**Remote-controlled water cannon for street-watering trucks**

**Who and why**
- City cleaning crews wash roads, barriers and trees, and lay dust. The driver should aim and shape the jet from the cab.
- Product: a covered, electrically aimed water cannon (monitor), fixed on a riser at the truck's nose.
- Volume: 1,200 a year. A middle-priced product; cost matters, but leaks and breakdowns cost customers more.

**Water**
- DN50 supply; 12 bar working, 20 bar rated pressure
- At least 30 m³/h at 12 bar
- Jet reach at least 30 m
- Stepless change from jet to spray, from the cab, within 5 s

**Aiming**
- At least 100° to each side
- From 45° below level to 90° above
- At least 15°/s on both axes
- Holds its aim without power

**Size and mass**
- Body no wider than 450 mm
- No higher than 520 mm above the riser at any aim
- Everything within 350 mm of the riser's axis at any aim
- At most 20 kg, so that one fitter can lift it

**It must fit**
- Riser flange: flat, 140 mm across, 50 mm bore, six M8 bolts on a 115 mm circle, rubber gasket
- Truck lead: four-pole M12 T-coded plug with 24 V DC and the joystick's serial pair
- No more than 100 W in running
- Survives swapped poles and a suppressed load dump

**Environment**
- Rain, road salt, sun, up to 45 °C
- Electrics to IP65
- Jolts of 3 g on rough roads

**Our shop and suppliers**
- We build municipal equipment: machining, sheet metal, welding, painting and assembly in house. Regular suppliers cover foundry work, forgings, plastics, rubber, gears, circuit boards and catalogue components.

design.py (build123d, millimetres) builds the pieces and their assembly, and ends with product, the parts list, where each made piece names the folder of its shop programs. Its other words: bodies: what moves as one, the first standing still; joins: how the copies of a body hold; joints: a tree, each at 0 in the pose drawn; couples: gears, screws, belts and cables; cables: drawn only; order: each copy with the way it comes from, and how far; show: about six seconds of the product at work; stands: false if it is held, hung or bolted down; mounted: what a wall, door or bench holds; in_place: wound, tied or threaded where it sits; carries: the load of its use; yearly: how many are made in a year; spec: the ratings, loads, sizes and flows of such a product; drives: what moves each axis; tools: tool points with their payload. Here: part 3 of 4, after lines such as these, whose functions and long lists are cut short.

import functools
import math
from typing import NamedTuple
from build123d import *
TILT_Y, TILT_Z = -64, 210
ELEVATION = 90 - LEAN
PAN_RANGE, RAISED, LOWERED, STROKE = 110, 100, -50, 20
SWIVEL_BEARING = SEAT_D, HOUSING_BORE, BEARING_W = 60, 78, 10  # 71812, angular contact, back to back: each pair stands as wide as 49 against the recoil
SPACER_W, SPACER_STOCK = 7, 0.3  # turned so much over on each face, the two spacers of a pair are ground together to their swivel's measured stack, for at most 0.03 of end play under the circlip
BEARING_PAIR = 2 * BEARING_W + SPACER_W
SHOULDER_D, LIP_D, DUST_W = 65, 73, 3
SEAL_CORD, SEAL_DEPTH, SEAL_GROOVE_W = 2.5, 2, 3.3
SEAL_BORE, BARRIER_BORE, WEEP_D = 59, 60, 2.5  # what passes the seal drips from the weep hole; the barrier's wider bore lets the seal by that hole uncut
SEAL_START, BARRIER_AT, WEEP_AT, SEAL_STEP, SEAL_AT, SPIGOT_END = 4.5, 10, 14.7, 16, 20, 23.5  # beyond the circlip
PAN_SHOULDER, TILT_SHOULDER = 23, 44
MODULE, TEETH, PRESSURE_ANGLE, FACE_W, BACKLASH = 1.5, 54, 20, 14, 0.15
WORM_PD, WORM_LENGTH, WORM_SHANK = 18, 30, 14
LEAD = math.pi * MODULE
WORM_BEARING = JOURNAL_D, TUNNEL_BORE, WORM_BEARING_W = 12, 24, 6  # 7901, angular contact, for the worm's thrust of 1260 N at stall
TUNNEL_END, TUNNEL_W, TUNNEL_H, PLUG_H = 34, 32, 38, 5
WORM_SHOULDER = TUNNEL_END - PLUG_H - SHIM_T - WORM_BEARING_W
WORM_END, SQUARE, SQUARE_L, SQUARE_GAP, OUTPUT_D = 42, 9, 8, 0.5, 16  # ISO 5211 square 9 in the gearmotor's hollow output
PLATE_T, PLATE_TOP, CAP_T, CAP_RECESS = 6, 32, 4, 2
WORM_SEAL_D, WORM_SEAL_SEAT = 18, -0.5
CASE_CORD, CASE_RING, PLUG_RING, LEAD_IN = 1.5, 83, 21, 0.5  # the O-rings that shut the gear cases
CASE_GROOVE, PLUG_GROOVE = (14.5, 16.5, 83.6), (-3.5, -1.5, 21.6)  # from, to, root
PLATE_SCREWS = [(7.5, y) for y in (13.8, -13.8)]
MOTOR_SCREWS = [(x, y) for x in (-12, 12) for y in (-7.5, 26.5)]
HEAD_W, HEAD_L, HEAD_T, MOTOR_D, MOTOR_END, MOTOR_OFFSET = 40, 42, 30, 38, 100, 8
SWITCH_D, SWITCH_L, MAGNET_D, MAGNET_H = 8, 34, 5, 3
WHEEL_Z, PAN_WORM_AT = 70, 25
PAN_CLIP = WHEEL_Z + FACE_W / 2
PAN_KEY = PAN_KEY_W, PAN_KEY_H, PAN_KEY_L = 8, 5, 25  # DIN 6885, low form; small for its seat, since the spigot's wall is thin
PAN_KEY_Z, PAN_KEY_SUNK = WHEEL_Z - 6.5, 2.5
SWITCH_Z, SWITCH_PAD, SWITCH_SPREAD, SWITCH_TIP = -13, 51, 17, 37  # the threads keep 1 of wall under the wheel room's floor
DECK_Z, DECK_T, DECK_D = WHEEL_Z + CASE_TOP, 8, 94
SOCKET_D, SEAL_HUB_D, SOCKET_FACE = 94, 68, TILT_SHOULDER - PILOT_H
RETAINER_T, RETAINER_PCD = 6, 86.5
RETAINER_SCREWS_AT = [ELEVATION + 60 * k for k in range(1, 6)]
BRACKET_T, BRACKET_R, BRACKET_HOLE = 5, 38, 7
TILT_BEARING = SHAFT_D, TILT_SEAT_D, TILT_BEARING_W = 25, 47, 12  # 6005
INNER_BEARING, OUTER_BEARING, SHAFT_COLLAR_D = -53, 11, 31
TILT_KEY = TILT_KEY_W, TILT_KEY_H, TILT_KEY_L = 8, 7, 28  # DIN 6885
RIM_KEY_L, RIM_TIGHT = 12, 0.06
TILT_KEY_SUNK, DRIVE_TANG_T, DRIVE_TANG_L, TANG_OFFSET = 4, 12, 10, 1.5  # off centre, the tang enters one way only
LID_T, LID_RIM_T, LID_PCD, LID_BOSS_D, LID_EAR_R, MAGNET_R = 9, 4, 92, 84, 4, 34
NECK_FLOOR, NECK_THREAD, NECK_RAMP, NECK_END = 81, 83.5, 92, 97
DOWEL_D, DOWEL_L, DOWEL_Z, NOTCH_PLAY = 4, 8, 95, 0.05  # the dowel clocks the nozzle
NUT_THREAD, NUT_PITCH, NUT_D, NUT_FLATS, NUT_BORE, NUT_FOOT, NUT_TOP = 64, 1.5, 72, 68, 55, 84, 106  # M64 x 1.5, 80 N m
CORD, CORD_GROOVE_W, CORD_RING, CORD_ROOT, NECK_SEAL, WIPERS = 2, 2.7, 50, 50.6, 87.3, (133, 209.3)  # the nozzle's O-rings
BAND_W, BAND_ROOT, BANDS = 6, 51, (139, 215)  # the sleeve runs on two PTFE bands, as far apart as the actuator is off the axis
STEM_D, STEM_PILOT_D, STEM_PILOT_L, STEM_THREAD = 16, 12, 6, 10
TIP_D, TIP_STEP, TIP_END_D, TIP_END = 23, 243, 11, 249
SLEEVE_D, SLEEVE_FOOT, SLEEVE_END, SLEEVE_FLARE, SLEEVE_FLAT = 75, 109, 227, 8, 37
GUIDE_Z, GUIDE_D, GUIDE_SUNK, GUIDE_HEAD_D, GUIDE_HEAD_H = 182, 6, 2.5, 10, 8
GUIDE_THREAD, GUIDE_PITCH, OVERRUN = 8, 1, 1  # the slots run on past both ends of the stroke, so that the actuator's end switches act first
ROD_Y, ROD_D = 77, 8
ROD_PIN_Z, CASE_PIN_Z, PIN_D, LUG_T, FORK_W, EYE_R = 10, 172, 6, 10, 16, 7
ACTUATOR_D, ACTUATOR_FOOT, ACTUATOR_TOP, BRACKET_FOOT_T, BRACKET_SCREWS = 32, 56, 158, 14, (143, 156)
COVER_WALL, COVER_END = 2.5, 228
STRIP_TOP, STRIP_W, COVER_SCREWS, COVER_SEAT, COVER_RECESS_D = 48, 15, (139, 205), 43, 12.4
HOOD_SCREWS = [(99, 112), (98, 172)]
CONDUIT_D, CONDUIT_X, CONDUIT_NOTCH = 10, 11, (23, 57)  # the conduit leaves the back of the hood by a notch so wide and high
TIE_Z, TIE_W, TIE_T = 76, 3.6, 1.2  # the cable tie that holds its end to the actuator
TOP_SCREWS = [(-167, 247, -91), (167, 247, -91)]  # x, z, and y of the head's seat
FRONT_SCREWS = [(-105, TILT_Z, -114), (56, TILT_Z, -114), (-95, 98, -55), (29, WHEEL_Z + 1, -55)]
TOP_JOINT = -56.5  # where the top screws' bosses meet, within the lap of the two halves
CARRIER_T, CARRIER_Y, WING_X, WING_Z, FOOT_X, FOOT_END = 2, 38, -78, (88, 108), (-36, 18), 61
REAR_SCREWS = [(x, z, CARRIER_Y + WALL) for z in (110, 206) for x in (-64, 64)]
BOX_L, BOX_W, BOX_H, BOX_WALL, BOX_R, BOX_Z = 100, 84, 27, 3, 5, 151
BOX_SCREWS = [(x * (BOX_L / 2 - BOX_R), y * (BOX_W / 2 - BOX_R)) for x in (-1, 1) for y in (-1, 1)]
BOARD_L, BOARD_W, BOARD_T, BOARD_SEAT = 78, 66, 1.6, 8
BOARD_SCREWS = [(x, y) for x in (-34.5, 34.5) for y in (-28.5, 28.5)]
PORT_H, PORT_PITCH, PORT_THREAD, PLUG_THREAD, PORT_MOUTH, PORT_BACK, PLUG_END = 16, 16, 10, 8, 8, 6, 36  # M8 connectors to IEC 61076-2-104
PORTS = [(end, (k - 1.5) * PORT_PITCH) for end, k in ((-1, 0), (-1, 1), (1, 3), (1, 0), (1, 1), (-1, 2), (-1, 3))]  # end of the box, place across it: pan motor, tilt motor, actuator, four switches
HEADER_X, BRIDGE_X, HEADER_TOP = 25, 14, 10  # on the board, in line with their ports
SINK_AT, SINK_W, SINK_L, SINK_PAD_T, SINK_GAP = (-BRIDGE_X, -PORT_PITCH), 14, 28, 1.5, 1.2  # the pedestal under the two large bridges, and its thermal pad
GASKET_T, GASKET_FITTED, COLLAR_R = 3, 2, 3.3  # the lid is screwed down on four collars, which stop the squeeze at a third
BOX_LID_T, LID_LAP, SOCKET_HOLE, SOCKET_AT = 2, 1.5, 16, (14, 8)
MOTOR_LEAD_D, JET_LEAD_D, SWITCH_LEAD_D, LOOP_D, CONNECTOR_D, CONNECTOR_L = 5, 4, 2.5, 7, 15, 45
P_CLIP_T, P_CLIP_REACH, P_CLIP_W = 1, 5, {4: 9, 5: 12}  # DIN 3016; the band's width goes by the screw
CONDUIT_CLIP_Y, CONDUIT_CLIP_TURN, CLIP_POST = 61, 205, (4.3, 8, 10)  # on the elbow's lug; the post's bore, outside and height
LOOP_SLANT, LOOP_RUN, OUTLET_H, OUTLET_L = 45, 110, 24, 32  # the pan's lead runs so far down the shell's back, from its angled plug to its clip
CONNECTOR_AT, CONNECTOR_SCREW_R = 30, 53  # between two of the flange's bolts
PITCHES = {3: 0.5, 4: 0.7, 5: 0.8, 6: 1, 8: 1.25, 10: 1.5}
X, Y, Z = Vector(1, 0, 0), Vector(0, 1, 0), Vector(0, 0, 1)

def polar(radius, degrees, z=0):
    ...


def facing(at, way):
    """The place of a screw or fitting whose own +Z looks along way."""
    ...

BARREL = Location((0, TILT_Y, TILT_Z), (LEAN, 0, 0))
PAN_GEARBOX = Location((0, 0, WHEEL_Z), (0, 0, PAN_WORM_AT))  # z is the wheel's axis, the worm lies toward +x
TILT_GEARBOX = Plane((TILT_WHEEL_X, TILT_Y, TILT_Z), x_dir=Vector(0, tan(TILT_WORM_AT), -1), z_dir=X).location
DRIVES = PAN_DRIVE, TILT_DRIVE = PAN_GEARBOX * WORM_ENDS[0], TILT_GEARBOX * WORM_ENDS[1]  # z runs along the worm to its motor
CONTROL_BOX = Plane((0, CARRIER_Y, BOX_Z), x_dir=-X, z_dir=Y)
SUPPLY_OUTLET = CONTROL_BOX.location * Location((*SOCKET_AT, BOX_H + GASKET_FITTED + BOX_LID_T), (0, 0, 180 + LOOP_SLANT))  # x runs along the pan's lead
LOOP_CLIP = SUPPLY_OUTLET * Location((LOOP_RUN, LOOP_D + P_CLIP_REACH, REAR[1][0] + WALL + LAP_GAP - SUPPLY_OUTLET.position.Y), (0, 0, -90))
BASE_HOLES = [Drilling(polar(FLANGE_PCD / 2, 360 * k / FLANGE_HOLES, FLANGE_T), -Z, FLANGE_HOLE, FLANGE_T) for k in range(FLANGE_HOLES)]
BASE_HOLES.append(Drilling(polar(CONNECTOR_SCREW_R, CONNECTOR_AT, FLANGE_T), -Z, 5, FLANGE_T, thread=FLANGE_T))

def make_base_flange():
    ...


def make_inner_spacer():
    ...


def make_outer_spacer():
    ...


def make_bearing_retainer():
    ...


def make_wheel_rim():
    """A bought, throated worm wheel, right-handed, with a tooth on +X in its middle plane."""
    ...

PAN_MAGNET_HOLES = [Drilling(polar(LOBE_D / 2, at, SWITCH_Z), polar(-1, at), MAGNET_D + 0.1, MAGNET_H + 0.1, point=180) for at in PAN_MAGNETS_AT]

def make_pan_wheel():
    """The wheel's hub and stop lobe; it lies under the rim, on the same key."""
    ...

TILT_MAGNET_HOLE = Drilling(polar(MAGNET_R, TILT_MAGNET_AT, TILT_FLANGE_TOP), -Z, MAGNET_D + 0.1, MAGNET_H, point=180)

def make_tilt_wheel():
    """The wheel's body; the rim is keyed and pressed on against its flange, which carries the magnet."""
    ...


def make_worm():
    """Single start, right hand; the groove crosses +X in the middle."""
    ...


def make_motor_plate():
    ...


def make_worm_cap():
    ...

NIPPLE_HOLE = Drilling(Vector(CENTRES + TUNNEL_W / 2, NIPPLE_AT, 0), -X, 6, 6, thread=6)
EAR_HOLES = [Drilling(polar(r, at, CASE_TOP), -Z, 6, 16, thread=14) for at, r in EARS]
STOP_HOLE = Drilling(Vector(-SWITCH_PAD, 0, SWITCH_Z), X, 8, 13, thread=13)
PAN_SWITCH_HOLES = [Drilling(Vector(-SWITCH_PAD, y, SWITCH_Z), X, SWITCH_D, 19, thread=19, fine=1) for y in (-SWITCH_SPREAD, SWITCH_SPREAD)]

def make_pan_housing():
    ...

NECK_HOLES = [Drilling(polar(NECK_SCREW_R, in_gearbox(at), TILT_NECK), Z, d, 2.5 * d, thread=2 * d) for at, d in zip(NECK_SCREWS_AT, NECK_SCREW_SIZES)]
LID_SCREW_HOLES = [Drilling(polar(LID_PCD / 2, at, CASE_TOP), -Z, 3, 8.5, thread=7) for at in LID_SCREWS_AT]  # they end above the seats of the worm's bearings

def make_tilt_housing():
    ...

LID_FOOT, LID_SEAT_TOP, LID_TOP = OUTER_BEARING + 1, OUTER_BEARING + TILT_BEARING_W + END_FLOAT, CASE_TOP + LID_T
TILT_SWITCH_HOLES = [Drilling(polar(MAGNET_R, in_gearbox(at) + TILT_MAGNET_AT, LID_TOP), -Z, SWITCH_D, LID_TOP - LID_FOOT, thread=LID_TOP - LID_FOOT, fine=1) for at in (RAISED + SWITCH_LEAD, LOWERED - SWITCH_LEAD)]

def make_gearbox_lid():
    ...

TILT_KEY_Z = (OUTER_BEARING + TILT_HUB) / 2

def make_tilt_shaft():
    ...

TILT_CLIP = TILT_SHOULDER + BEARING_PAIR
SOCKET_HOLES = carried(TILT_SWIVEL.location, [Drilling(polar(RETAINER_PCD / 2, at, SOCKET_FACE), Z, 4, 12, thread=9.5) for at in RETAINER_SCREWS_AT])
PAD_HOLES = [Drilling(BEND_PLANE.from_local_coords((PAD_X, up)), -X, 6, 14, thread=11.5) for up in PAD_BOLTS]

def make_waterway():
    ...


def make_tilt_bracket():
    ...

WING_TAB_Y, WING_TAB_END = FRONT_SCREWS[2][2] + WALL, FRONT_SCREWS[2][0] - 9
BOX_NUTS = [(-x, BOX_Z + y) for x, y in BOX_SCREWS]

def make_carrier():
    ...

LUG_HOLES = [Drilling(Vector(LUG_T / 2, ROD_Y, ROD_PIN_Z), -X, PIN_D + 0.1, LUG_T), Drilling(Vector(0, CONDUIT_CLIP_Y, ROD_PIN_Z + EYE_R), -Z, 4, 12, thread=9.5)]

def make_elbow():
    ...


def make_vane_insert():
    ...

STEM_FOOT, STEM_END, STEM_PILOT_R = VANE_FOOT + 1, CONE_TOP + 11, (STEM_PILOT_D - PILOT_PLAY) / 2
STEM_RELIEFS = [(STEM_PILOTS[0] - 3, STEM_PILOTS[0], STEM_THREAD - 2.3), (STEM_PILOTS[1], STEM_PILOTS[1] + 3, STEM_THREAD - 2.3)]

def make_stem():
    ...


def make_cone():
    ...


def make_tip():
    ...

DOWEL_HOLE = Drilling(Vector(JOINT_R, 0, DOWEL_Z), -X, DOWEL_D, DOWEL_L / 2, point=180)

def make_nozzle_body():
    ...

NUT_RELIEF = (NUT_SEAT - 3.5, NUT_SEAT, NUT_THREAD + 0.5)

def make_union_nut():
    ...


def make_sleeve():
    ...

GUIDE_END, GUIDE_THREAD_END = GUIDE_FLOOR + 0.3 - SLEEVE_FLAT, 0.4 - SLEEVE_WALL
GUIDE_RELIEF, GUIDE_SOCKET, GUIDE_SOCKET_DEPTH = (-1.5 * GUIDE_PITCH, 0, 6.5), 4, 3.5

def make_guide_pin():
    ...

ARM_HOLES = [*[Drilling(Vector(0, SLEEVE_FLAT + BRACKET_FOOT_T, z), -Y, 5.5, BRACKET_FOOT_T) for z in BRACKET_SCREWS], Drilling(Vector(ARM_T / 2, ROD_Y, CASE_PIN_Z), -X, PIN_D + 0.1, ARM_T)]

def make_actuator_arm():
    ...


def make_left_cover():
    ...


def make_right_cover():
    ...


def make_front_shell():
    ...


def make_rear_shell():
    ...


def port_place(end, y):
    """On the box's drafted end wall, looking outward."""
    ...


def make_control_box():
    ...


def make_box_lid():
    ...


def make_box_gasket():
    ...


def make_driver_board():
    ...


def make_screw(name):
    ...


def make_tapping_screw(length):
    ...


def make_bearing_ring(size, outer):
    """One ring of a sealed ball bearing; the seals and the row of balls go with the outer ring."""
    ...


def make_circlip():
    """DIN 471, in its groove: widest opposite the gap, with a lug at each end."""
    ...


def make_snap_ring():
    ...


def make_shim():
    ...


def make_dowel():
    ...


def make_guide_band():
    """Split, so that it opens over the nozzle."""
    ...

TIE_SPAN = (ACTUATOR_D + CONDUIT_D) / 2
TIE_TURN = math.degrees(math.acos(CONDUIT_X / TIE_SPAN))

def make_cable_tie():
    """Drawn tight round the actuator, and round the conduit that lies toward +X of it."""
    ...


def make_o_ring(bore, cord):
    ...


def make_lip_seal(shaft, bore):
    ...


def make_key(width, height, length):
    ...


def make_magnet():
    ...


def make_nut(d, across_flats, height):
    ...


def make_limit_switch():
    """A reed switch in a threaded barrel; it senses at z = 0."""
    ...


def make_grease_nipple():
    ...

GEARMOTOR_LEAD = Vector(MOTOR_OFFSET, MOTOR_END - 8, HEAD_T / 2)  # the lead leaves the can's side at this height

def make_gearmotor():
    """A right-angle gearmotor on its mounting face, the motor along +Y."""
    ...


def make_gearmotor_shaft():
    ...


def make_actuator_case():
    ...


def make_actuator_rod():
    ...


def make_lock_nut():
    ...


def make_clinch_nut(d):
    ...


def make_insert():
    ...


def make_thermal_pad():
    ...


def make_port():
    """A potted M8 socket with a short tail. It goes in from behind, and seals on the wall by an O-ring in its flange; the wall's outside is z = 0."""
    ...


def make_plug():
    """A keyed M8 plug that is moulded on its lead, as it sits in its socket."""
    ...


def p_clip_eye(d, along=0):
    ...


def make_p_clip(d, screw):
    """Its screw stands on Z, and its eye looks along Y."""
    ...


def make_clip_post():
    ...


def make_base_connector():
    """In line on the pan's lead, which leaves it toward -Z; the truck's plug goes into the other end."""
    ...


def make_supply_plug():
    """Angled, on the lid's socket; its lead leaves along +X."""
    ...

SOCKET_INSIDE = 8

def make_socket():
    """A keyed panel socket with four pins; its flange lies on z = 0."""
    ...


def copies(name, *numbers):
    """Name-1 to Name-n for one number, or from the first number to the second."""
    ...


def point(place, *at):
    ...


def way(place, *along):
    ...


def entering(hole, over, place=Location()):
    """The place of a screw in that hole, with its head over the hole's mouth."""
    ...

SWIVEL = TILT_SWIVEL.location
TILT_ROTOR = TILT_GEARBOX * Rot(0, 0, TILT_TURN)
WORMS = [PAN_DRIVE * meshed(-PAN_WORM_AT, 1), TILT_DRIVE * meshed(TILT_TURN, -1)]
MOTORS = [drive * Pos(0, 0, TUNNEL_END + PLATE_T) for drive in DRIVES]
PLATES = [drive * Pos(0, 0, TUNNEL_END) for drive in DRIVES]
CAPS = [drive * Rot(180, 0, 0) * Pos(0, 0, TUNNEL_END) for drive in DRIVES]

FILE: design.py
SWIVEL_BEARINGS = [place * Pos(0, 0, shoulder + z) for place, shoulder in ((Location(), PAN_SHOULDER), (SWIVEL, TILT_SHOULDER)) for z in (0, BEARING_W + SPACER_W)]
CLIPS = [Pos(0, 0, PAN_CLIP) * Rot(0, 0, 180), SWIVEL * Pos(0, 0, TILT_CLIP)]
WORM_BEARINGS = [drive * Pos(0, 0, z) for drive in DRIVES for z in (WORM_SHOULDER, -WORM_SHOULDER - WORM_BEARING_W)]
SHAFT_BEARINGS = [TILT_GEARBOX * Pos(0, 0, z) for z in (INNER_BEARING, OUTER_BEARING)]
PAN_CASE, BOX = Pos(0, 0, WHEEL_Z), CONTROL_BOX.location
BOX_LID = BOX * Pos(0, 0, BOX_H + GASKET_FITTED)
BOARD = BOX * Pos(0, 0, BOARD_SEAT)
SWITCHES = [*[entering(hole, SWITCH_TIP - SWITCH_PAD, PAN_CASE) for hole in PAN_SWITCH_HOLES], *[entering(hole, LID_FOOT - LID_TOP, TILT_GEARBOX) for hole in TILT_SWITCH_HOLES]]
PORT_PLACES = [BOX * port_place(*port).location for port in PORTS]
PORT_KINDS = {"Pan motor": "4 poles, 4 A", "Tilt motor": "5 poles, 3 A", "Actuator": "6 poles, 1.5 A", "Switch": "3 poles, 4 A"}  # no plug fits a socket of another kind
PORT_COPIES = [(kind, k + 1) for kind in PORT_KINDS for k in range(len(SWITCHES) if kind == "Switch" else 1)]
CONDUIT_CLIP = BARREL * Location(LUG_HOLES[1].at + Z * CLIP_POST[2], (0, 0, CONDUIT_CLIP_TURN))
LEAD_CLIP = SWIVEL * Rot(0, 0, RETAINER_SCREWS_AT[0]) * Location((RETAINER_PCD / 2, 0, SOCKET_FACE - RETAINER_T), (180, 0, 0))
CONNECTOR_CLIP = Location(BASE_HOLES[-1].at, (0, 0, CONNECTOR_AT))
CONNECTOR = CONNECTOR_CLIP * Location(p_clip_eye(CONNECTOR_D), (90, 0, 0))
OVER_CLIP = Pos(0, 0, 2 * P_CLIP_T)
PINS = [BARREL * facing((FORK_W / 2, ROD_Y, z), X) for z in (ROD_PIN_Z, CASE_PIN_Z)]
SCREWS = {"Deck screw": "ISO4762 M6x20", "Retainer screw": "ISO4762 M4x14", "Plate screw": "ISO10642 M4x14", "Cap screw": "ISO10642 M4x12", "Motor screw": "ISO4762 M4x35", "Pan stop screw": "ISO4762 M8x16", "Bracket screw": "ISO4762 M6x14", "Neck screw": "ISO4762 M6x14", "Flush neck screw": "ISO10642 M5x12", "Lid screw": "ISO4762 M3x10", "Arm screw": "ISO4762 M5x20", "Cover screw": "ISO7380-2 M5x12", "Box screw": "ISO7380 M4x35", "Fork screw": "ISO4762 M6x25", "Front screw": "ISO7380-2 M5x10", "Rear screw": "ISO7380-2 M5x8", "Top screw": "ISO7380-2 M5x45", "Board screw": "ISO4762 M3x6", "Long retainer screw": "ISO4762 M4x16", "Lug screw": "ISO4762 M4x20", "Clip screw": "ISO7380-2 M5x8"}

if __name__ == "__main__":
    screw = {name: make_screw(size) for name, size in SCREWS.items()}
    swivel_rings, worm_rings, shaft_rings = ([make_bearing_ring(size, outer) for outer in (False, True)] for size in (SWIVEL_BEARING, WORM_BEARING, TILT_BEARING))
    inner_spacer, outer_spacer, dust_seal, worm_seal, rim, band = make_inner_spacer(), make_outer_spacer(), make_lip_seal(SHOULDER_D, LIP_D), make_lip_seal(JOURNAL_D, WORM_SEAL_D), make_wheel_rim(), make_guide_band()
    seal, barrier = (make_o_ring(bore - 2 * SEAL_DEPTH, SEAL_CORD) for bore in (SEAL_BORE, BARRIER_BORE))
    wiper, case_seal, plug_seal = make_o_ring(CORD_RING, CORD), make_o_ring(CASE_RING, CASE_CORD), make_o_ring(PLUG_RING, CASE_CORD)
    worm, motor_plate, worm_cap, gearmotor, gearmotor_shaft, nipple = make_worm(), make_motor_plate(), make_worm_cap(), make_gearmotor(), make_gearmotor_shaft(), make_grease_nipple()
    circlip, shim, magnet, switch, switch_nut = make_circlip(), make_shim(), make_magnet(), make_limit_switch(), make_nut(SWITCH_D, 13, 4)
    guide_pin, lock_nut, port, plug, port_nut, insert = make_guide_pin(), make_lock_nut(), make_port(), make_plug(), make_nut(PORT_THREAD, 13, 2.5), make_insert()
    shell_nut, box_nut, hood_screw = make_clinch_nut(5), make_clinch_nut(4), make_tapping_screw(13)
    assembly = Compound(children=[
        Location() * make_base_flange(),  # Base flange-1
        CONNECTOR * make_base_connector(),  # Base connector-1
        CONNECTOR_CLIP * make_p_clip(CONNECTOR_D, 5),  # Connector clip-1
        PAN_CASE * make_pan_wheel(),  # Pan wheel-1
        *[place * rim for place in (PAN_CASE, TILT_ROTOR)],  # Wheel rim
        Pos(SEAT_D / 2 - PAN_KEY_SUNK, 0, PAN_KEY_Z) * make_key(*PAN_KEY),  # Pan key-1
        PAN_CASE * make_pan_housing(),  # Pan housing-1
        Pos(0, 0, PAN_SHOULDER + BEARING_PAIR) * make_snap_ring(),  # Bore circlip-1
        entering(STOP_HOLE, 0, PAN_CASE) * screw["Pan stop screw"],  # Pan stop screw-1
        Location() * make_waterway(),  # Waterway-1
        *[entering(hole, DECK_T + CARRIER_T * (k in (1, 2)), PAN_CASE) * screw["Deck screw"] for k, hole in enumerate(EAR_HOLES)],  # Deck screw
        *[place * swivel_rings[0] for place in SWIVEL_BEARINGS],  # Swivel inner ring
        *[place * swivel_rings[1] for place in SWIVEL_BEARINGS],  # Swivel outer ring
        *[place * Pos(0, 0, BEARING_W) * inner_spacer for place in SWIVEL_BEARINGS[::2]],  # Inner spacer
        *[place * Pos(0, 0, BEARING_W) * outer_spacer for place in SWIVEL_BEARINGS[::2]],  # Outer spacer
        *[place * Pos(0, 0, -DUST_W) * dust_seal for place in SWIVEL_BEARINGS[::2]],  # Dust seal
        *[place * circlip for place in CLIPS],  # Spigot circlip
        *[place * Pos(0, 0, SEAL_AT) * seal for place in CLIPS],  # Swivel seal
        *[place * Pos(0, 0, BARRIER_AT) * barrier for place in CLIPS],  # Barrier seal
        *[place * Pos(0, 0, sum(CASE_GROOVE[:2]) / 2) * case_seal for place in (PAN_CASE, TILT_GEARBOX)],  # Case seal
        SWIVEL * Pos(0, 0, SOCKET_FACE - RETAINER_T) * make_bearing_retainer(),  # Bearing retainer-1
        *[entering(hole, RETAINER_T) * screw["Retainer screw"] for hole in SOCKET_HOLES[1:]],  # Retainer screw
        LEAD_CLIP * make_p_clip(JET_LEAD_D, 4),  # Lead clip-1
        LEAD_CLIP * OVER_CLIP * screw["Long retainer screw"],  # Long retainer screw-1
        BARREL * make_elbow(),  # Elbow-1
        entering(LUG_HOLES[1], 0, BARREL) * make_clip_post(),  # Clip post-1
        CONDUIT_CLIP * make_p_clip(CONDUIT_D, 4),  # Conduit clip-1
        CONDUIT_CLIP * OVER_CLIP * screw["Lug screw"],  # Lug screw-1
        Location() * make_tilt_bracket(),  # Tilt bracket-1
        *[entering(hole, BRACKET_T) * screw["Bracket screw"] for hole in PAD_HOLES],  # Bracket screw
        TILT_GEARBOX * make_tilt_housing(),  # Tilt housing-1
        *[entering(hole, BRACKET_T, TILT_GEARBOX) * screw["Neck screw"] for hole in NECK_HOLES[:3]],  # Neck screw
        entering(NECK_HOLES[3], BRACKET_T, TILT_GEARBOX) * screw["Flush neck screw"],  # Flush neck screw-1
        TILT_ROTOR * make_tilt_shaft(),  # Tilt shaft-1
        TILT_ROTOR * Pos(SHAFT_D / 2 - TILT_KEY_SUNK, 0, TILT_KEY_Z) * make_key(*TILT_KEY),  # Tilt key-1
        TILT_ROTOR * make_tilt_wheel(),  # Tilt wheel-1
        TILT_ROTOR * Pos(SEAT_D / 2 - PAN_KEY_SUNK, 0, 0) * make_key(PAN_KEY_W, PAN_KEY_H, RIM_KEY_L),  # Rim key-1
        *[place * shaft_rings[0] for place in SHAFT_BEARINGS],  # Shaft inner ring
        *[place * shaft_rings[1] for place in SHAFT_BEARINGS],  # Shaft outer ring
        TILT_GEARBOX * make_gearbox_lid(),  # Gearbox lid-1
        *[entering(hole, LID_RIM_T, TILT_GEARBOX) * screw["Lid screw"] for hole in LID_SCREW_HOLES],  # Lid screw
        *[place * worm for place in WORMS],  # Worm
        *[place * worm_rings[0] for place in WORM_BEARINGS],  # Worm inner ring
        *[place * worm_rings[1] for place in WORM_BEARINGS],  # Worm outer ring
        *[drive * Pos(0, 0, z) * shim for drive in DRIVES for z in (WORM_SHOULDER + WORM_BEARING_W, PLUG_H - TUNNEL_END)],  # Worm shim
        *[place * motor_plate for place in PLATES],  # Motor plate
        *[place * Pos(*at, PLATE_T) * screw["Plate screw"] for place in PLATES for at in PLATE_SCREWS],  # Plate screw
        *[place * Pos(0, 0, WORM_SEAL_SEAT) * Rot(180, 0, 0) * worm_seal for place in PLATES],  # Worm seal
        *[place * worm_cap for place in CAPS],  # Worm cap
        *[place * Pos(0, 0, sum(PLUG_GROOVE[:2]) / 2) * plug_seal for place in (*PLATES, *CAPS)],  # Plug seal
        *[place * Pos(*at, CAP_T) * screw["Cap screw"] for place in CAPS for at in PLATE_SCREWS],  # Cap screw
        *[place * gearmotor for place in MOTORS],  # Gearmotor
        *[place * Pos(0, 0, TUNNEL_END + PLATE_T) * gearmotor_shaft for place in WORMS],  # Gearmotor shaft
        *[place * Pos(*at, HEAD_T) * screw["Motor screw"] for place in MOTORS for at in MOTOR_SCREWS],  # Motor screw

        *[entering(NIPPLE_HOLE, 0, place) * nipple for place in (PAN_GEARBOX, TILT_GEARBOX)],  # Grease nipple
        *[entering(hole, -hole.depth, place) * magnet for hole, place in [*[(hole, PAN_CASE) for hole in PAN_MAGNET_HOLES], (TILT_MAGNET_HOLE, TILT_ROTOR)]],  # Magnet
        *[place * switch for place in SWITCHES],  # Limit switch
        *[place * Pos(0, 0, SWITCH_PAD - SWITCH_TIP if k < 2 else LID_TOP - LID_FOOT) * switch_nut for k, place in enumerate(SWITCHES)],  # Switch nut
        BARREL * make_vane_insert(),  # Vane insert-1
        BARREL * make_stem(),  # Stem-1
        BARREL * make_cone(),  # Cone-1
        BARREL * make_tip(),  # Tip-1
        BARREL * make_nozzle_body(),  # Nozzle body-1
        entering(DOWEL_HOLE, -DOWEL_HOLE.depth, BARREL) * make_dowel(),  # Dowel-1
        BARREL * make_union_nut(),  # Union nut-1
        BARREL * Pos(0, 0, NECK_SEAL) * wiper,  # Neck seal-1
        *[BARREL * Pos(0, 0, z) * wiper for z in WIPERS],  # Sleeve seal
        *[BARREL * Pos(0, 0, z) * band for z in BANDS],  # Guide band
        BARREL * make_sleeve(),  # Sleeve-1
        *[BARREL * facing(side * SLEEVE_FLAT + Z * GUIDE_Z, side) * guide_pin for side in (-X, X)],  # Guide pin
        BARREL * make_actuator_arm(),  # Actuator arm-1
        *[entering(hole, 0, BARREL) * screw["Arm screw"] for hole in ARM_HOLES[:2]],  # Arm screw
        BARREL * Pos(0, ROD_Y, 0) * make_actuator_case(),  # Actuator case-1
        BARREL * Pos(0, ROD_Y, 0) * make_actuator_rod(),  # Actuator rod-1
        *[place * screw["Fork screw"] for place in PINS],  # Fork screw
        *[place * Rot(180, 0, 0) * Pos(0, 0, FORK_W) * lock_nut for place in PINS],  # Fork nut
        BARREL * Pos(0, ROD_Y, TIE_Z) * Rot(0, 0, TIE_TURN) * make_cable_tie(),  # Cable tie-1
        BARREL * make_left_cover(),  # Left cover-1
        BARREL * make_right_cover(),  # Right cover-1
        *[BARREL * facing(side * COVER_SEAT + Z * z, side) * screw["Cover screw"] for side in (-X, X) for z in COVER_SCREWS],  # Cover screw
        *[BARREL * facing((COVER_WALL, y, z), X) * hood_screw for y, z in HOOD_SCREWS],  # Hood screw
        Location() * make_carrier(),  # Carrier-1
        *[facing((x, CARRIER_Y - CARRIER_T, z), -Y) * shell_nut for x, z, _ in REAR_SCREWS],  # Shell nut
        facing((FRONT_SCREWS[2][0], WING_TAB_Y + CARRIER_T, FRONT_SCREWS[2][1]), Y) * shell_nut,  # Shell nut-5
        *[facing((x, CARRIER_Y - CARRIER_T, z), -Y) * box_nut for x, z in BOX_NUTS],  # Box nut
        BOX * make_control_box(),  # Control box-1
        PORT_PLACES[0] * port,  # Pan motor socket-1
        PORT_PLACES[1] * port,  # Tilt motor socket-1
        PORT_PLACES[2] * port,  # Actuator socket-1
        *[place * port for place in PORT_PLACES[3:]],  # Switch socket
        *[place * port_nut for place in PORT_PLACES],  # Panel nut
        PORT_PLACES[0] * plug,  # Pan motor plug-1
        PORT_PLACES[1] * plug,  # Tilt motor plug-1
        PORT_PLACES[2] * plug,  # Actuator plug-1
        *[place * plug for place in PORT_PLACES[3:]],  # Switch plug
        BOARD * Pos(*SINK_AT, -SINK_GAP / 2) * make_thermal_pad(),  # Thermal pad-1
        BOARD * make_driver_board(),  # Driver board-1
        *[BOARD * Pos(*at, BOARD_T) * screw["Board screw"] for at in BOARD_SCREWS],  # Board screw
        BOX * Pos(0, 0, BOX_H + (GASKET_FITTED - GASKET_T) / 2) * make_box_gasket(),  # Box gasket-1
        BOX_LID * make_box_lid(),  # Box lid-1
        BOX_LID * Pos(*SOCKET_AT, BOX_LID_T) * make_socket(),  # Socket-1
        BOX_LID * Pos(*SOCKET_AT, -3) * make_nut(SOCKET_HOLE, 19, 3),  # Socket nut-1
        *[BOX_LID * Pos(*at, BOX_LID_T) * screw["Box screw"] for at in BOX_SCREWS],  # Box screw
        Location() * make_rear_shell(),  # Rear shell-1
        *[place * insert for place in [*[facing((x, TOP_JOINT, z), -Y) for x, z, _ in TOP_SCREWS], LOOP_CLIP]],  # Insert
        SUPPLY_OUTLET * make_supply_plug(),  # Supply plug-1
        LOOP_CLIP * make_p_clip(LOOP_D, 5),  # Loop clip-1
        *[place * OVER_CLIP * screw["Clip screw"] for place in (CONNECTOR_CLIP, LOOP_CLIP)],  # Clip screw
        Location() * make_front_shell(),  # Front shell-1
        *[facing((x, y, z), Y) * screw["Rear screw"] for x, z, y in REAR_SCREWS],  # Rear screw
        *[facing((x, y, z), -Y) * screw["Front screw"] for x, z, y in FRONT_SCREWS],  # Front screw
        *[facing((x, y, z), -Y) * screw["Top screw"] for x, z, y in TOP_SCREWS],  # Top screw
    ])

AIM, BACK = way(BARREL, 0, 0, 1), way(BARREL, 0, 1, 0)
WHITE, STEEL, STAINLESS, ALUMINIUM = "white plastic", "stainless steel", "stainless steel 304", "aluminium 6061-T6"
NITRILE = "black rubber", "rubber NBR"
GEARMOTOR = "right-angle geared DC motor 24 V 50 W, 160 rpm, 1.5 N m, IP65"
ACTUATOR = "lead screw linear actuator 24 V 12 W, 400 N, 20 mm stroke, 5 mm/s, with end switches, IP65"
WORM_EFFICIENCY = 0.43
DRIVE_RATING = {"rated": round(1.5 * TEETH * WORM_EFFICIENCY), "peak": round(2.2 * TEETH * WORM_EFFICIENCY), "speed": round(160 * 6 / TEETH)}  # peak at the drivers' 3 A limit


def made(name, material, finish, **more):
    return {name: {"folder": name.lower().replace(" ", "_"), "material": material, "finish": finish, **more}}


def bought(name, kind, finish=STEEL, material=STAINLESS, **more):
    return {name: {"bought": kind, "finish": finish, "material": material, **more}}


def thread(male, d, start, end, pitch=None):
    return {"male": male, "d": d, "pitch": pitch or PITCHES[d], "from": [0, 0, start], "to": [0, 0, end]}


def put(names, toward, travel):
    return {"put": [names] if isinstance(names, str) else names, "from": list(toward), "travel": travel}


def bearing(kind, k):
    return [f"{kind} inner ring-{k}", f"{kind} outer ring-{k}"]


def fit_worm(k):
    """The motor's bearing is pressed on at the bench, and the worm is screwed in past its wheel. Its square then stands out of the case, on the anvil, while the cap's bearing is pressed on."""
    out, back = way(DRIVES[k - 1], 0, 0, 1), way(DRIVES[k - 1], 0, 0, -1)
    return [
        {"group": f"worm {k}", "steps": [{"put": [f"Worm-{k}"]}, put(bearing("Worm", 2 * k - 1), out, 22)]},
        {**put(f"@worm {k}", out, 75), "lead": LEAD, "at": point(DRIVES[k - 1], 0, 0, 0)},
        {"group": f"cap {k}", "steps": [{"put": [f"Worm cap-{k}"]}, put(f"Plug seal-{k + 2}", out, 6)]},
        {"group": f"plate {k}", "steps": [{"put": [f"Motor plate-{k}"]}, put(f"Plug seal-{k}", back, 6), put(f"Worm seal-{k}", back, 6)]},
        put(bearing("Worm", 2 * k), back, 15), put(f"Worm shim-{2 * k}", back, 8), {"put": [f"@cap {k}"], "path": [way(DRIVES[k - 1], 0, 0, -PLUG_H - 1), way(DRIVES[k - 1], 45, 0, 0)]}, put(copies("Cap screw", 2 * k - 1, 2 * k), back, 20),
        put(f"Worm shim-{2 * k - 1}", out, 15), put(f"@plate {k}", out, 15), put(copies("Plate screw", 2 * k - 1, 2 * k), out, 20),
        put(f"Grease nipple-{k}", way(DRIVES[k - 1], 1, 0, 0), 10),
    ]


def fit_motor(k, aside):
    """The gearmotor comes from aside and is pushed onto the worm's square."""
    out = way(DRIVES[k - 1], 0, 0, 1)
    return [{"put": [f"Gearmotor-{k}", f"Gearmotor shaft-{k}"], "path": [way(DRIVES[k - 1], 0, 0, SQUARE_L), aside]}, put(copies("Motor screw", 4 * k - 3, 4 * k), out, 40)]


def on(body, route, place=Location()):
    return [[body, point(place, at)] for at in route]


def through(body, clip, d, sense=1):
    """Both mouths of a clip's eye."""
    return [[body, point(clip, p_clip_eye(d, sense * end * P_CLIP_W[4] / 2)), way(clip, 0, sense, 0)] for end in (-1, 1)]


def lead(d, start, k, route):
    """A lead from start, along route, to its plug on the control box."""
    return {"d": d, "finish": "black rubber", "through": [*start, *on("turret", route), ["turret", point(PORT_PLACES[k], 0, 0, PLUG_END), way(PORT_PLACES[k], 0, 0, -1)]]}


def port_tail(k):
    """The flat twin tail of a socket; it arches over into its header."""
    (end, y), place, down = PORTS[k], PORT_PLACES[k], way(BOARD, 0, 0, -1)
    crest = on("turret", [(end * (HEADER_X + 5), y, BOARD_T + HEADER_TOP + 3)], BOARD)
    return {"d": 1.3, "finish": "red plastic", "through": [["turret", point(place, 0, 0, -BOX_WALL - PORT_BACK), way(place, 0, 0, -1)], *crest, *[["turret", point(BOARD, end * HEADER_X, y, BOARD_T + up), down] for up in (HEADER_TOP - 2, 0)]]}


def tail(d, colour, plug, side, bight):
    """A flat twin lead from the lid's socket to the board; its bight lets the lid lift far enough to pull the plug."""
    start = ["turret", point(BOX_LID, SOCKET_AT[0], SOCKET_AT[1] + math.copysign(3, plug[1]), -SOCKET_INSIDE - BOX_LID_T), way(BOX_LID, 0.8 * side, 0, -0.6)]
    return {"d": d, "finish": colour, "through": [start, *on("turret", [*bight, (*plug, BOARD_T)], BOARD)]}


def from_switch(k):
    return [["turret", point(SWITCHES[k], 0, 0, SWITCH_L), way(SWITCHES[k], 0, 0, 1)]]


def from_motor(k, toward):
    return [["turret", point(MOTORS[k], GEARMOTOR_LEAD + toward * MOTOR_D / 2), way(MOTORS[k], toward)]]


SUPPLY_PLUG, BUS_PLUG = (16.5, -29), (1, 29)  # the supply's plug, a JST VHR-2N, slides in level with the board, past the suppressor
BIGHT_R = 8
SUPPLY_BIGHT = [Vector(SUPPLY_PLUG[0] + BIGHT_R, 10) + polar(BIGHT_R, 45 * k - 90, 9 - k / 2) for k in range(7)]  # three quarters of a turn, down to the plug's height
CONDUIT_Y, DOWN_BARREL = ROD_Y + polar(TIE_SPAN, TIE_TURN).Y, way(BARREL, 0, 0, -1)
CONDUIT = [  # only a guard, open at both ends: it tilts with the barrel, and so keeps its bow
    *[["sleeve", point(BARREL, CONDUIT_X, CONDUIT_Y, TIE_Z + up), DOWN_BARREL] for up in (8, -4)],
    *on("sleeve", [(13, 98.5, 58), (16.5, 107, 47), (16, 117.5, 37)], BARREL),
    *on("barrel", [(8, 125, 27.5), (-5, 127, 21), (-18, 122, 18.5), (-27.5, 111, 19), (-30.5, 97.5, 23.5), (-27.5, 85, 29.5)], BARREL),
    *through("barrel", CONDUIT_CLIP, CONDUIT_D),
]
TILT_LOOP = [  # 150 of bare lead between two clips; it rolls beside the elbow through the whole tilt, at R12 or more
    *on("barrel", [(-8, -41, 251), (-9, -38, 235), (-10, -24, 219), (-14, -7, 209)]), *on("turret", [(-22, 4, 214), (-30, 5, 226), (-34, -4, 237)]),
    *through("turret", LEAD_CLIP, JET_LEAD_D),
]
PAN_LOOP = [  # 390 of lead between two clips, of which the ends of the pan's range take 220 and 330
    ["turret", point(SUPPLY_OUTLET, OUTLET_L, 0, OUTLET_H), way(SUPPLY_OUTLET, 1, 0, 0)], *through("turret", LOOP_CLIP, LOOP_D),
    *on("turret", [(106, 88, 46), (152, 122, 24)]), *on("base", [(156, 178, 12), (100, 194, 8), (46, 140, 10)]),
    ["base", point(CONNECTOR, 0, 0, -CONNECTOR_L / 2), way(CONNECTOR, 0, 0, 1)],
]

product = {
    "name": "Remote-controlled water cannon",
    "yearly": 1200,
    "pieces": {
        **made("Base flange", STAINLESS, "polished stainless steel"),
        **made("Waterway", STAINLESS, STEEL),
        **made("Elbow", STAINLESS, "white paint", threads=[thread(True, NUT_THREAD, NECK_END, NECK_THREAD, NUT_PITCH)]),
        **made("Inner spacer", STAINLESS, STEEL), **made("Outer spacer", STAINLESS, STEEL),
        **made("Bearing retainer", ALUMINIUM, "black anodised aluminium"),
        **made("Pan housing", "aluminium A356", "white paint"),
        **made("Tilt housing", "aluminium A356", "black paint"),
        **made("Gearbox lid", ALUMINIUM, "black anodised aluminium"),
        **made("Pan wheel", STAINLESS, STEEL), **made("Tilt wheel", ALUMINIUM, "aluminium"),
        **made("Worm", "stainless steel 420", STEEL), **made("Tilt shaft", STAINLESS, STEEL),
        **made("Motor plate", ALUMINIUM, "black anodised aluminium"), **made("Worm cap", ALUMINIUM, "black anodised aluminium"),
        **made("Tilt bracket", STAINLESS, "black paint"), **made("Carrier", STAINLESS, "black paint"),
        **made("Vane insert", STAINLESS, STEEL),
        **made("Stem", STAINLESS, STEEL, threads=[thread(True, STEM_THREAD, STEM_FOOT, STEM_RELIEFS[0][0]), thread(True, STEM_THREAD, STEM_END, STEM_RELIEFS[1][1])]),
        **made("Cone", STAINLESS, STEEL), **made("Tip", STAINLESS, "polished stainless steel"),
        **made("Nozzle body", STAINLESS, STEEL),
        **made("Union nut", "brass C360", "brass", threads=[thread(False, NUT_THREAD, NUT_FOOT, NUT_RELIEF[0], NUT_PITCH)]),
        **made("Sleeve", ALUMINIUM, "aluminium"),
        **made("Guide pin", "brass C360", "brass", threads=[thread(True, GUIDE_THREAD, GUIDE_THREAD_END, GUIDE_RELIEF[0], GUIDE_PITCH)]),
        **made("Actuator arm", ALUMINIUM, "aluminium"),
        **made("Left cover", "ASA", WHITE), **made("Right cover", "ASA", WHITE),
        **made("Front shell", "ASA", WHITE), **made("Rear shell", "ASA", WHITE),
        **made("Control box", "aluminium A356", "black paint"), **made("Box lid", "aluminium 5052-H32", "black paint"),
        **made("Box gasket", "foam", "black rubber"),  # closed-cell EPDM sponge
        **made("Driver board", "FR4", "green"),
        **bought("Gearmotor", GEARMOTOR, "black paint", "mild steel S235", grams=760), **bought("Gearmotor shaft", GEARMOTOR, grams=40),
        **bought("Actuator case", ACTUATOR, "aluminium", ALUMINIUM, grams=300), **bought("Actuator rod", ACTUATOR, grams=50),
        **bought("Wheel rim", f"throated worm wheel, module {MODULE}, {TEETH} teeth, for a single-start worm of {WORM_PD}, bore {SEAT_D} with keyway", "bronze", "phosphor bronze"),
        **bought("Swivel inner ring", "sealed angular contact ball bearing 71812 AC-2RZ 60x78x10", material="bearing steel 100Cr6", grams=38),
        **bought("Swivel outer ring", "sealed angular contact ball bearing 71812 AC-2RZ 60x78x10", material="bearing steel 100Cr6", grams=68),  # each outer ring counts its balls and seals
        **bought("Worm inner ring", "angular contact ball bearing 7901 12x24x6", material="bearing steel 100Cr6", grams=4),
        **bought("Worm outer ring", "angular contact ball bearing 7901 12x24x6", material="bearing steel 100Cr6", grams=7),
        **bought("Worm shim", "shim ring DIN 988 17x24x0.5"),
        "Shaft inner ring": {"bought": "BEARING 6005"}, "Shaft outer ring": {"bought": "BEARING 6005"},  # sealed on both sides
        **bought("Spigot circlip", "circlip DIN 471 60x2", material="stainless spring steel 301", flexible=True),
        **bought("Bore circlip", "snap ring circlip SB 78x1.5", material="stainless spring steel 301", flexible=True),
        **bought("Pan key", "parallel key DIN 6885 8x5x25"), **bought("Tilt key", "parallel key DIN 6885 8x7x28"), **bought("Rim key", "parallel key DIN 6885 8x5x12"),
        **bought("Dust seal", "shaft seal 65x73x3", *NITRILE), **bought("Worm seal", "shaft seal 12x18x3", *NITRILE),
        **bought("Swivel seal", "ORING 55x2.5", *NITRILE), **bought("Barrier seal", "ORING 56x2.5", *NITRILE),
        **bought("Case seal", f"ORING {CASE_RING}x{CASE_CORD}", *NITRILE), **bought("Plug seal", f"ORING {PLUG_RING}x{CASE_CORD}", *NITRILE),
        **bought("Neck seal", f"ORING {CORD_RING}x{CORD}", *NITRILE), **bought("Sleeve seal", f"ORING {CORD_RING}x{CORD}", *NITRILE),
        **bought("Guide band", "split piston guide ring 54x51x6, bronze-filled PTFE", "brown plastic", "PTFE", flexible=True),
        **bought("Grease nipple", "grease nipple DIN 71412 M6", threads=[thread(True, 6, 0, -4)]),
        "Magnet": {"bought": "MAGNET 5x3"},
        **bought("Limit switch", "reed limit switch M8x1, normally closed, 24 V 0.1 A, IP67", grams=14, threads=[thread(True, SWITCH_D, 0, SWITCH_L - 4, 1)]),
        "Switch nut": {"bought": "ISO4035 M8x1", "finish": STEEL},
        "Fork nut": {"bought": "ISO7040 M6", "finish": STEEL},
        **bought("Dowel", f"ISO2338 {DOWEL_D}x{DOWEL_L}"),
        **bought("Shell nut", "CLINCH M5", material="stainless steel 420"), **bought("Box nut", "CLINCH M4", material="stainless steel 420"),  # hardened, to bite into stainless sheet
        "Insert": {"bought": "INSERT M5x8"},
        **bought("Cable tie", "cable tie 3.6x200", "black plastic", "PA6", flexible=True),
        **{name: piece for kind, poles in PORT_KINDS.items() for name, piece in {
            **bought(f"{kind} socket", f"rear-mount panel socket M8, {poles}, IP67", "nickel", "brass C360", grams=6, threads=[thread(True, PORT_THREAD, 0, PORT_MOUTH, 1), thread(False, PLUG_THREAD, PORT_MOUTH, 1, 1)]),
            **bought(f"{kind} plug", f"moulded plug M8, {poles}, IP67", "black plastic", "TPU", grams=5, threads=[thread(True, PLUG_THREAD, PORT_MOUTH, 2, 1)]),
        }.items()},
        **bought("Panel nut", "panel nut M10x1", "nickel", "brass C360", threads=[thread(False, PORT_THREAD, 0, 2.5, 1)]),
        **bought("Thermal pad", f"self-adhesive thermal gap pad {SINK_L}x{SINK_W}x{SINK_PAD_T}, 3 W/mK", "grey rubber", "silicone"),
        **bought("Conduit clip", f"rubber-lined P-clip DIN 3016 {CONDUIT_D}x9"), **bought("Lead clip", f"rubber-lined P-clip DIN 3016 {JET_LEAD_D}x9"),
        **bought("Loop clip", f"rubber-lined P-clip DIN 3016 {LOOP_D}x12"), **bought("Connector clip", f"rubber-lined P-clip DIN 3016 {CONNECTOR_D}x12"),
        **bought("Clip post", "spacer sleeve 8x4.3x10"),
        **bought("Base connector", "moulded in-line connector M12, T-coded, 4 poles, 24 V 12 A, IP67", "black plastic", "TPU", grams=20),
        **bought("Supply plug", "moulded angled plug M16, 4 poles, 24 V 10 A, IP67", "black plastic", "TPU", grams=25, threads=[thread(False, SOCKET_HOLE, 4, 13, 0.75)]),
        **bought("Socket", "panel socket M16, 4 poles, 24 V 10 A, IP67", "nickel", "brass C360", grams=18, threads=[thread(True, SOCKET_HOLE, 0, -7, 1), thread(True, SOCKET_HOLE, 13, 3, 0.75)]),
        **bought("Socket nut", "panel nut M16x1", "nickel", "brass C360", threads=[thread(False, SOCKET_HOLE, 0, 3, 1)]),
        **bought("Hood screw", "TAPPING 2.9x13"),
        **{name: {"bought": size, "finish": STEEL, "material": STAINLESS} for name, size in SCREWS.items() if "-" not in size},
        **{name: bought(name, f"flanged button head screw {size}", threads=[thread(True, 5, 0, -int(size.split("x")[1]))])[name] for name, size in SCREWS.items() if "-" in size},
    },
    "bodies": {
        "base": ["Base flange-1", "Pan wheel-1", "Wheel rim-1", "Pan key-1", *copies("Swivel inner ring", 2), "Inner spacer-1", "Spigot circlip-1", "Swivel seal-1", "Barrier seal-1", *copies("Magnet", 2), "Base connector-1", "Connector clip-1", "Clip screw-1"],
        "turret": [
            "Pan housing-1", "Bore circlip-1", "Pan stop screw-1", "Waterway-1", "Bearing retainer-1", "Tilt bracket-1", "Tilt housing-1", "Flush neck screw-1", "Gearbox lid-1", "Carrier-1",
            "Control box-1", "Driver board-1", "Box gasket-1", "Box lid-1", "Socket-1", "Socket nut-1", "Rear shell-1", "Front shell-1",
            "Thermal pad-1", "Lead clip-1", "Long retainer screw-1", "Supply plug-1", "Loop clip-1", "Clip screw-2", *[f"{kind} {half}-{k}" for kind, k in PORT_COPIES for half in ("socket", "plug")],
            *[copy for name, count in {
                "Deck screw": 5, "Swivel outer ring": 4, "Outer spacer": 2, "Dust seal": 2, "Retainer screw": 4, "Bracket screw": 3, "Neck screw": 3, "Shaft outer ring": 2, "Lid screw": 6, "Case seal": 2,
                "Worm outer ring": 4, "Worm shim": 4, "Worm seal": 2, "Plug seal": 4, "Motor plate": 2, "Plate screw": 4, "Worm cap": 2, "Cap screw": 4, "Gearmotor": 2, "Motor screw": 8, "Grease nipple": 2, "Limit switch": 4, "Switch nut": 4,
                "Shell nut": 5, "Box nut": 4, "Panel nut": 7, "Board screw": 4, "Box screw": 4, "Insert": 3, "Front screw": 4, "Rear screw": 4, "Top screw": 2,
            }.items() for copy in copies(name, count)],
        ],
        "pan worm": ["Worm-1", *copies("Worm inner ring", 2), "Gearmotor shaft-1"],
        "tilt worm": ["Worm-2", *copies("Worm inner ring", 3, 4), "Gearmotor shaft-2"],
        "barrel": [
            "Elbow-1", *copies("Swivel inner ring", 3, 4), "Inner spacer-2", "Spigot circlip-2", "Swivel seal-2", "Barrier seal-2", "Tilt shaft-1", "Tilt key-1", "Tilt wheel-1", "Rim key-1", "Wheel rim-2", "Magnet-3", *copies("Shaft inner ring", 2),
            "Vane insert-1", "Stem-1", "Cone-1", "Tip-1", "Nozzle body-1", "Dowel-1", "Union nut-1", "Neck seal-1", *copies("Sleeve seal", 2), *copies("Guide band", 2), "Actuator rod-1", "Fork screw-1", "Fork nut-1", "Clip post-1", "Conduit clip-1", "Lug screw-1",
        ],
        "sleeve": ["Sleeve-1", *copies("Guide pin", 2), "Actuator arm-1", *copies("Arm screw", 2), "Actuator case-1", "Fork screw-2", "Fork nut-2", "Cable tie-1", "Left cover-1", "Right cover-1", *copies("Cover screw", 4), *copies("Hood screw", 2)],
    },
    # Against the truck's shaking, screws that clamp metal, the stem, the tip and the guide pins go in with medium thread locker.
    # The flanged screws of shell and cover have a nylon patch instead, since locker cracks ASA; at 0.8 N m they press it with 10 MPa.
    "joins": [
        # These seats are only tight: shoulders, spacers and circlips hold the rings, and the key turns the wheel.
        *[[f"Swivel inner ring-{k}", shaft, "press"] for k, shaft in enumerate(["Base flange-1"] * 2 + ["Elbow-1"] * 2, 1)],
        *[[f"Worm inner ring-{k}", f"Worm-{(k + 1) // 2}", "press"] for k in range(1, 5)],
        *[[ring, "Tilt shaft-1", "press"] for ring in [*copies("Shaft inner ring", 2), "Tilt wheel-1"]],
        ["Dust seal-1", "Pan housing-1", "press"], ["Dust seal-2", "Bearing retainer-1", "press"], *[[f"Worm seal-{k}", f"Motor plate-{k}", "press"] for k in (1, 2)],
        ["Wheel rim-2", "Tilt wheel-1", "press"], ["Dowel-1", "Nozzle body-1", "press"],
        ["Magnet-1", "Pan wheel-1", "glue"], ["Magnet-2", "Pan wheel-1", "glue"], ["Magnet-3", "Tilt wheel-1", "glue"], ["Thermal pad-1", "Control box-1", "glue"],
        *[[nut, "Carrier-1", "press"] for nut in [*copies("Shell nut", 5), *copies("Box nut", 4)]],
        *[[insert, "Rear shell-1", "press"] for insert in copies("Insert", 3)],  # knurled, and melted in hot
        ["Cable tie-1", "Actuator case-1", "tie"], ["Connector clip-1", "Base connector-1", "clamp"],
    ],
    "joints": [
        {"name": "pan", "type": "hinge", "on": "base", "moves": "turret", "at": [0, 0, PAN_SHOULDER + BEARING_PAIR / 2], "axis": [0, 0, 1], "range": [-PAN_RANGE, PAN_RANGE]},
        {"name": "tilt", "type": "hinge", "on": "turret", "moves": "barrel", "at": [0, TILT_Y, TILT_Z], "axis": [-1, 0, 0], "range": [LOWERED - ELEVATION, RAISED - ELEVATION]},
        {"name": "pattern", "type": "slide", "on": "barrel", "moves": "sleeve", "at": point(BARREL, 0, 0, GUIDE_Z), "axis": AIM, "range": [0, STROKE]},
        *[{"name": name, "type": "hinge", "on": "turret", "moves": name, "at": point(drive, 0, 0, 0), "axis": way(drive, 0, 0, 1)} for name, drive in zip(("pan worm", "tilt worm"), DRIVES)],
    ],
    # The ranges end at the limit switches and the actuator's end switches. Hard stops lie 2 degrees or 1 mm beyond:
    # the pan stop screw on the wheel's lobe, the elbow's dog on a neck screw, and the guide pins in their slots.
    "couples": [
        {"follows": "pan worm", "drive": "pan", "ratio": -TEETH, "between": ["Worm-1", "Wheel rim-1"]},
        {"follows": "tilt worm", "drive": "tilt", "ratio": TEETH, "between": ["Worm-2", "Wheel rim-2"]},
    ],
    "drives": [
        {"joint": "pan", "by": ["Gearmotor-1", "Gearmotor shaft-1"], **DRIVE_RATING},
        {"joint": "tilt", "by": ["Gearmotor-2", "Gearmotor shaft-2"], **DRIVE_RATING},
        {"joint": "pattern", "by": ["Actuator rod-1", "Actuator case-1"], "rated": 400, "peak": 500, "speed": 5},
    ],
    "tools": [{"on": "Tip-1", "at": point(BARREL, 0, 0, TIP_END), "payload_kg": 0.4}],  # it carries only the water in its barrel
    # 24 V, 10 A: from the truck through the cab's stop switch, which cuts it, to the base connector; by the pan's loop to the lid's socket and J1;
    # then fuse F1, Q1, which blocks swapped poles, and the 6.6 kW suppressor D1, which holds a load dump to 43 V.
    # 3.3 V, 0.1 A: from U1, for controller U2, the RS-485 transceiver U3 and the bridges' reference; the joystick's pair comes by the same loop to J2, where the TVS array D3 clamps it.
    # Pan gearmotor: bridge U4, J3, port 1. Tilt gearmotor: bridge U5, J4, port 2. 2.1 A each, limited to 3 A; the worms hold without brakes.
    # Actuator: bridge U6, J5, port 3, the tilt's loop and the conduit; 0.5 A, limited to 0.64 A, which sets its peak force; its end switches are inside it.
    # Each bridge reports its current to U2, which shuts off a stalled axis.
    # Pan limit switches: J6 and J7, ports 4 and 5. Tilt limit switches: J8 and J9, ports 6 and 7. They open at the limit, so a broken lead stops the axis too.
    "cables": [
        {"d": LOOP_D, "finish": "black rubber", "through": PAN_LOOP},
        lead(MOTOR_LEAD_D, from_motor(0, -Z), 0, [(60, 13, 145), (93, 11, 110), (110, 32, 117)]),
        lead(MOTOR_LEAD_D, from_motor(1, X), 1, [(31, 31, 163), (75, 15, 153), (103, 23, 152), (106, 40, 147)]),
        lead(JET_LEAD_D, [["sleeve", point(BARREL, Vector(0, ROD_Y, TIE_Z + 22) + polar(ACTUATOR_D / 2, TIE_TURN)), way(BARREL, polar(0.6, TIE_TURN, -1).normalized())], *CONDUIT, *TILT_LOOP], 2, [(-37, -47, 260), (-47, -52, 260), (-69, -34, 253), (-82, -4, 226), (-98, 27, 198), (-97, 50, 178)]),
        lead(SWITCH_LEAD_D, from_switch(0), 3, [(-86, -7, 68), (-97, 21, 96), (-101, 43, 119)]),
        lead(SWITCH_LEAD_D, from_switch(1), 4, [(-87, 22, 73), (-96, 33, 107), (-100, 46, 134)]),
        lead(SWITCH_LEAD_D, from_switch(2), 5, [(178, -48, 177), (167, -28, 175), (134, 7, 168), (102, 42, 161)]),
        lead(SWITCH_LEAD_D, from_switch(3), 6, [(172, -41, 236), (166, -15, 217), (138, 19, 193), (112, 41, 181)]),
        {"d": CONDUIT_D, "finish": "black plastic", "through": CONDUIT},
        *[port_tail(k) for k in range(len(PORTS))],
        tail(2, "red plastic", SUPPLY_PLUG, 1, [*SUPPLY_BIGHT, *[(SUPPLY_PLUG[0], y, 6) for y in (4, -8, -20)]]),
        tail(1.2, "yellow plastic", BUS_PLUG, -1, [(2, 13, 8), (-12, 17, 10), (-13, 27, 14), (-4, 29, 16), (1, 29, 10)]),
    ],
    "order": [
        {"put": ["Base flange-1"]},
        {"group": "connector", "steps": [{"put": ["Base connector-1"]}, put("Connector clip-1", way(CONNECTOR, 0, 0, 1), 35)]}, put("@connector", Z, 20), put("Clip screw-1", Z, 15),
        {"group": "pan case", "steps": [
            {"put": ["Pan housing-1"]}, put("Dust seal-1", -Z, 10), put(bearing("Swivel", 1), Z, 70), put(["Inner spacer-1", "Outer spacer-1"], Z, 60), put(bearing("Swivel", 2), Z, 55), put("Bore circlip-1", Z, 45),
        ]},
        put("@pan case", Z, 85),
        {"put": ["Pan key-1"], "path": [[3.5, 0, 0], [0, 0, 55]]},
        {"group": "pan wheel", "steps": [{"put": ["Pan wheel-1"]}, *[put(f"Magnet-{k}", -hole.along, 12) for k, hole in enumerate(PAN_MAGNET_HOLES, 1)]]},
        put("@pan wheel", Z, 55), put("Wheel rim-1", Z, 40), put("Spigot circlip-1", Z, 30), put("Barrier seal-1", Z, 20), put("Swivel seal-1", Z, 10),
        put("Pan stop screw-1", -X, 20), put(copies("Limit switch", 2), -X, 20), put(copies("Switch nut", 2), -X, 25),
        *fit_worm(1),
        {"group": "waterway", "steps": [{"put": ["Waterway-1"]}, put("Case seal-1", -Z, 6)]}, put("@waterway", Z, 25), put(["Deck screw-1", "Deck screw-4", "Deck screw-5"], Z, 25),
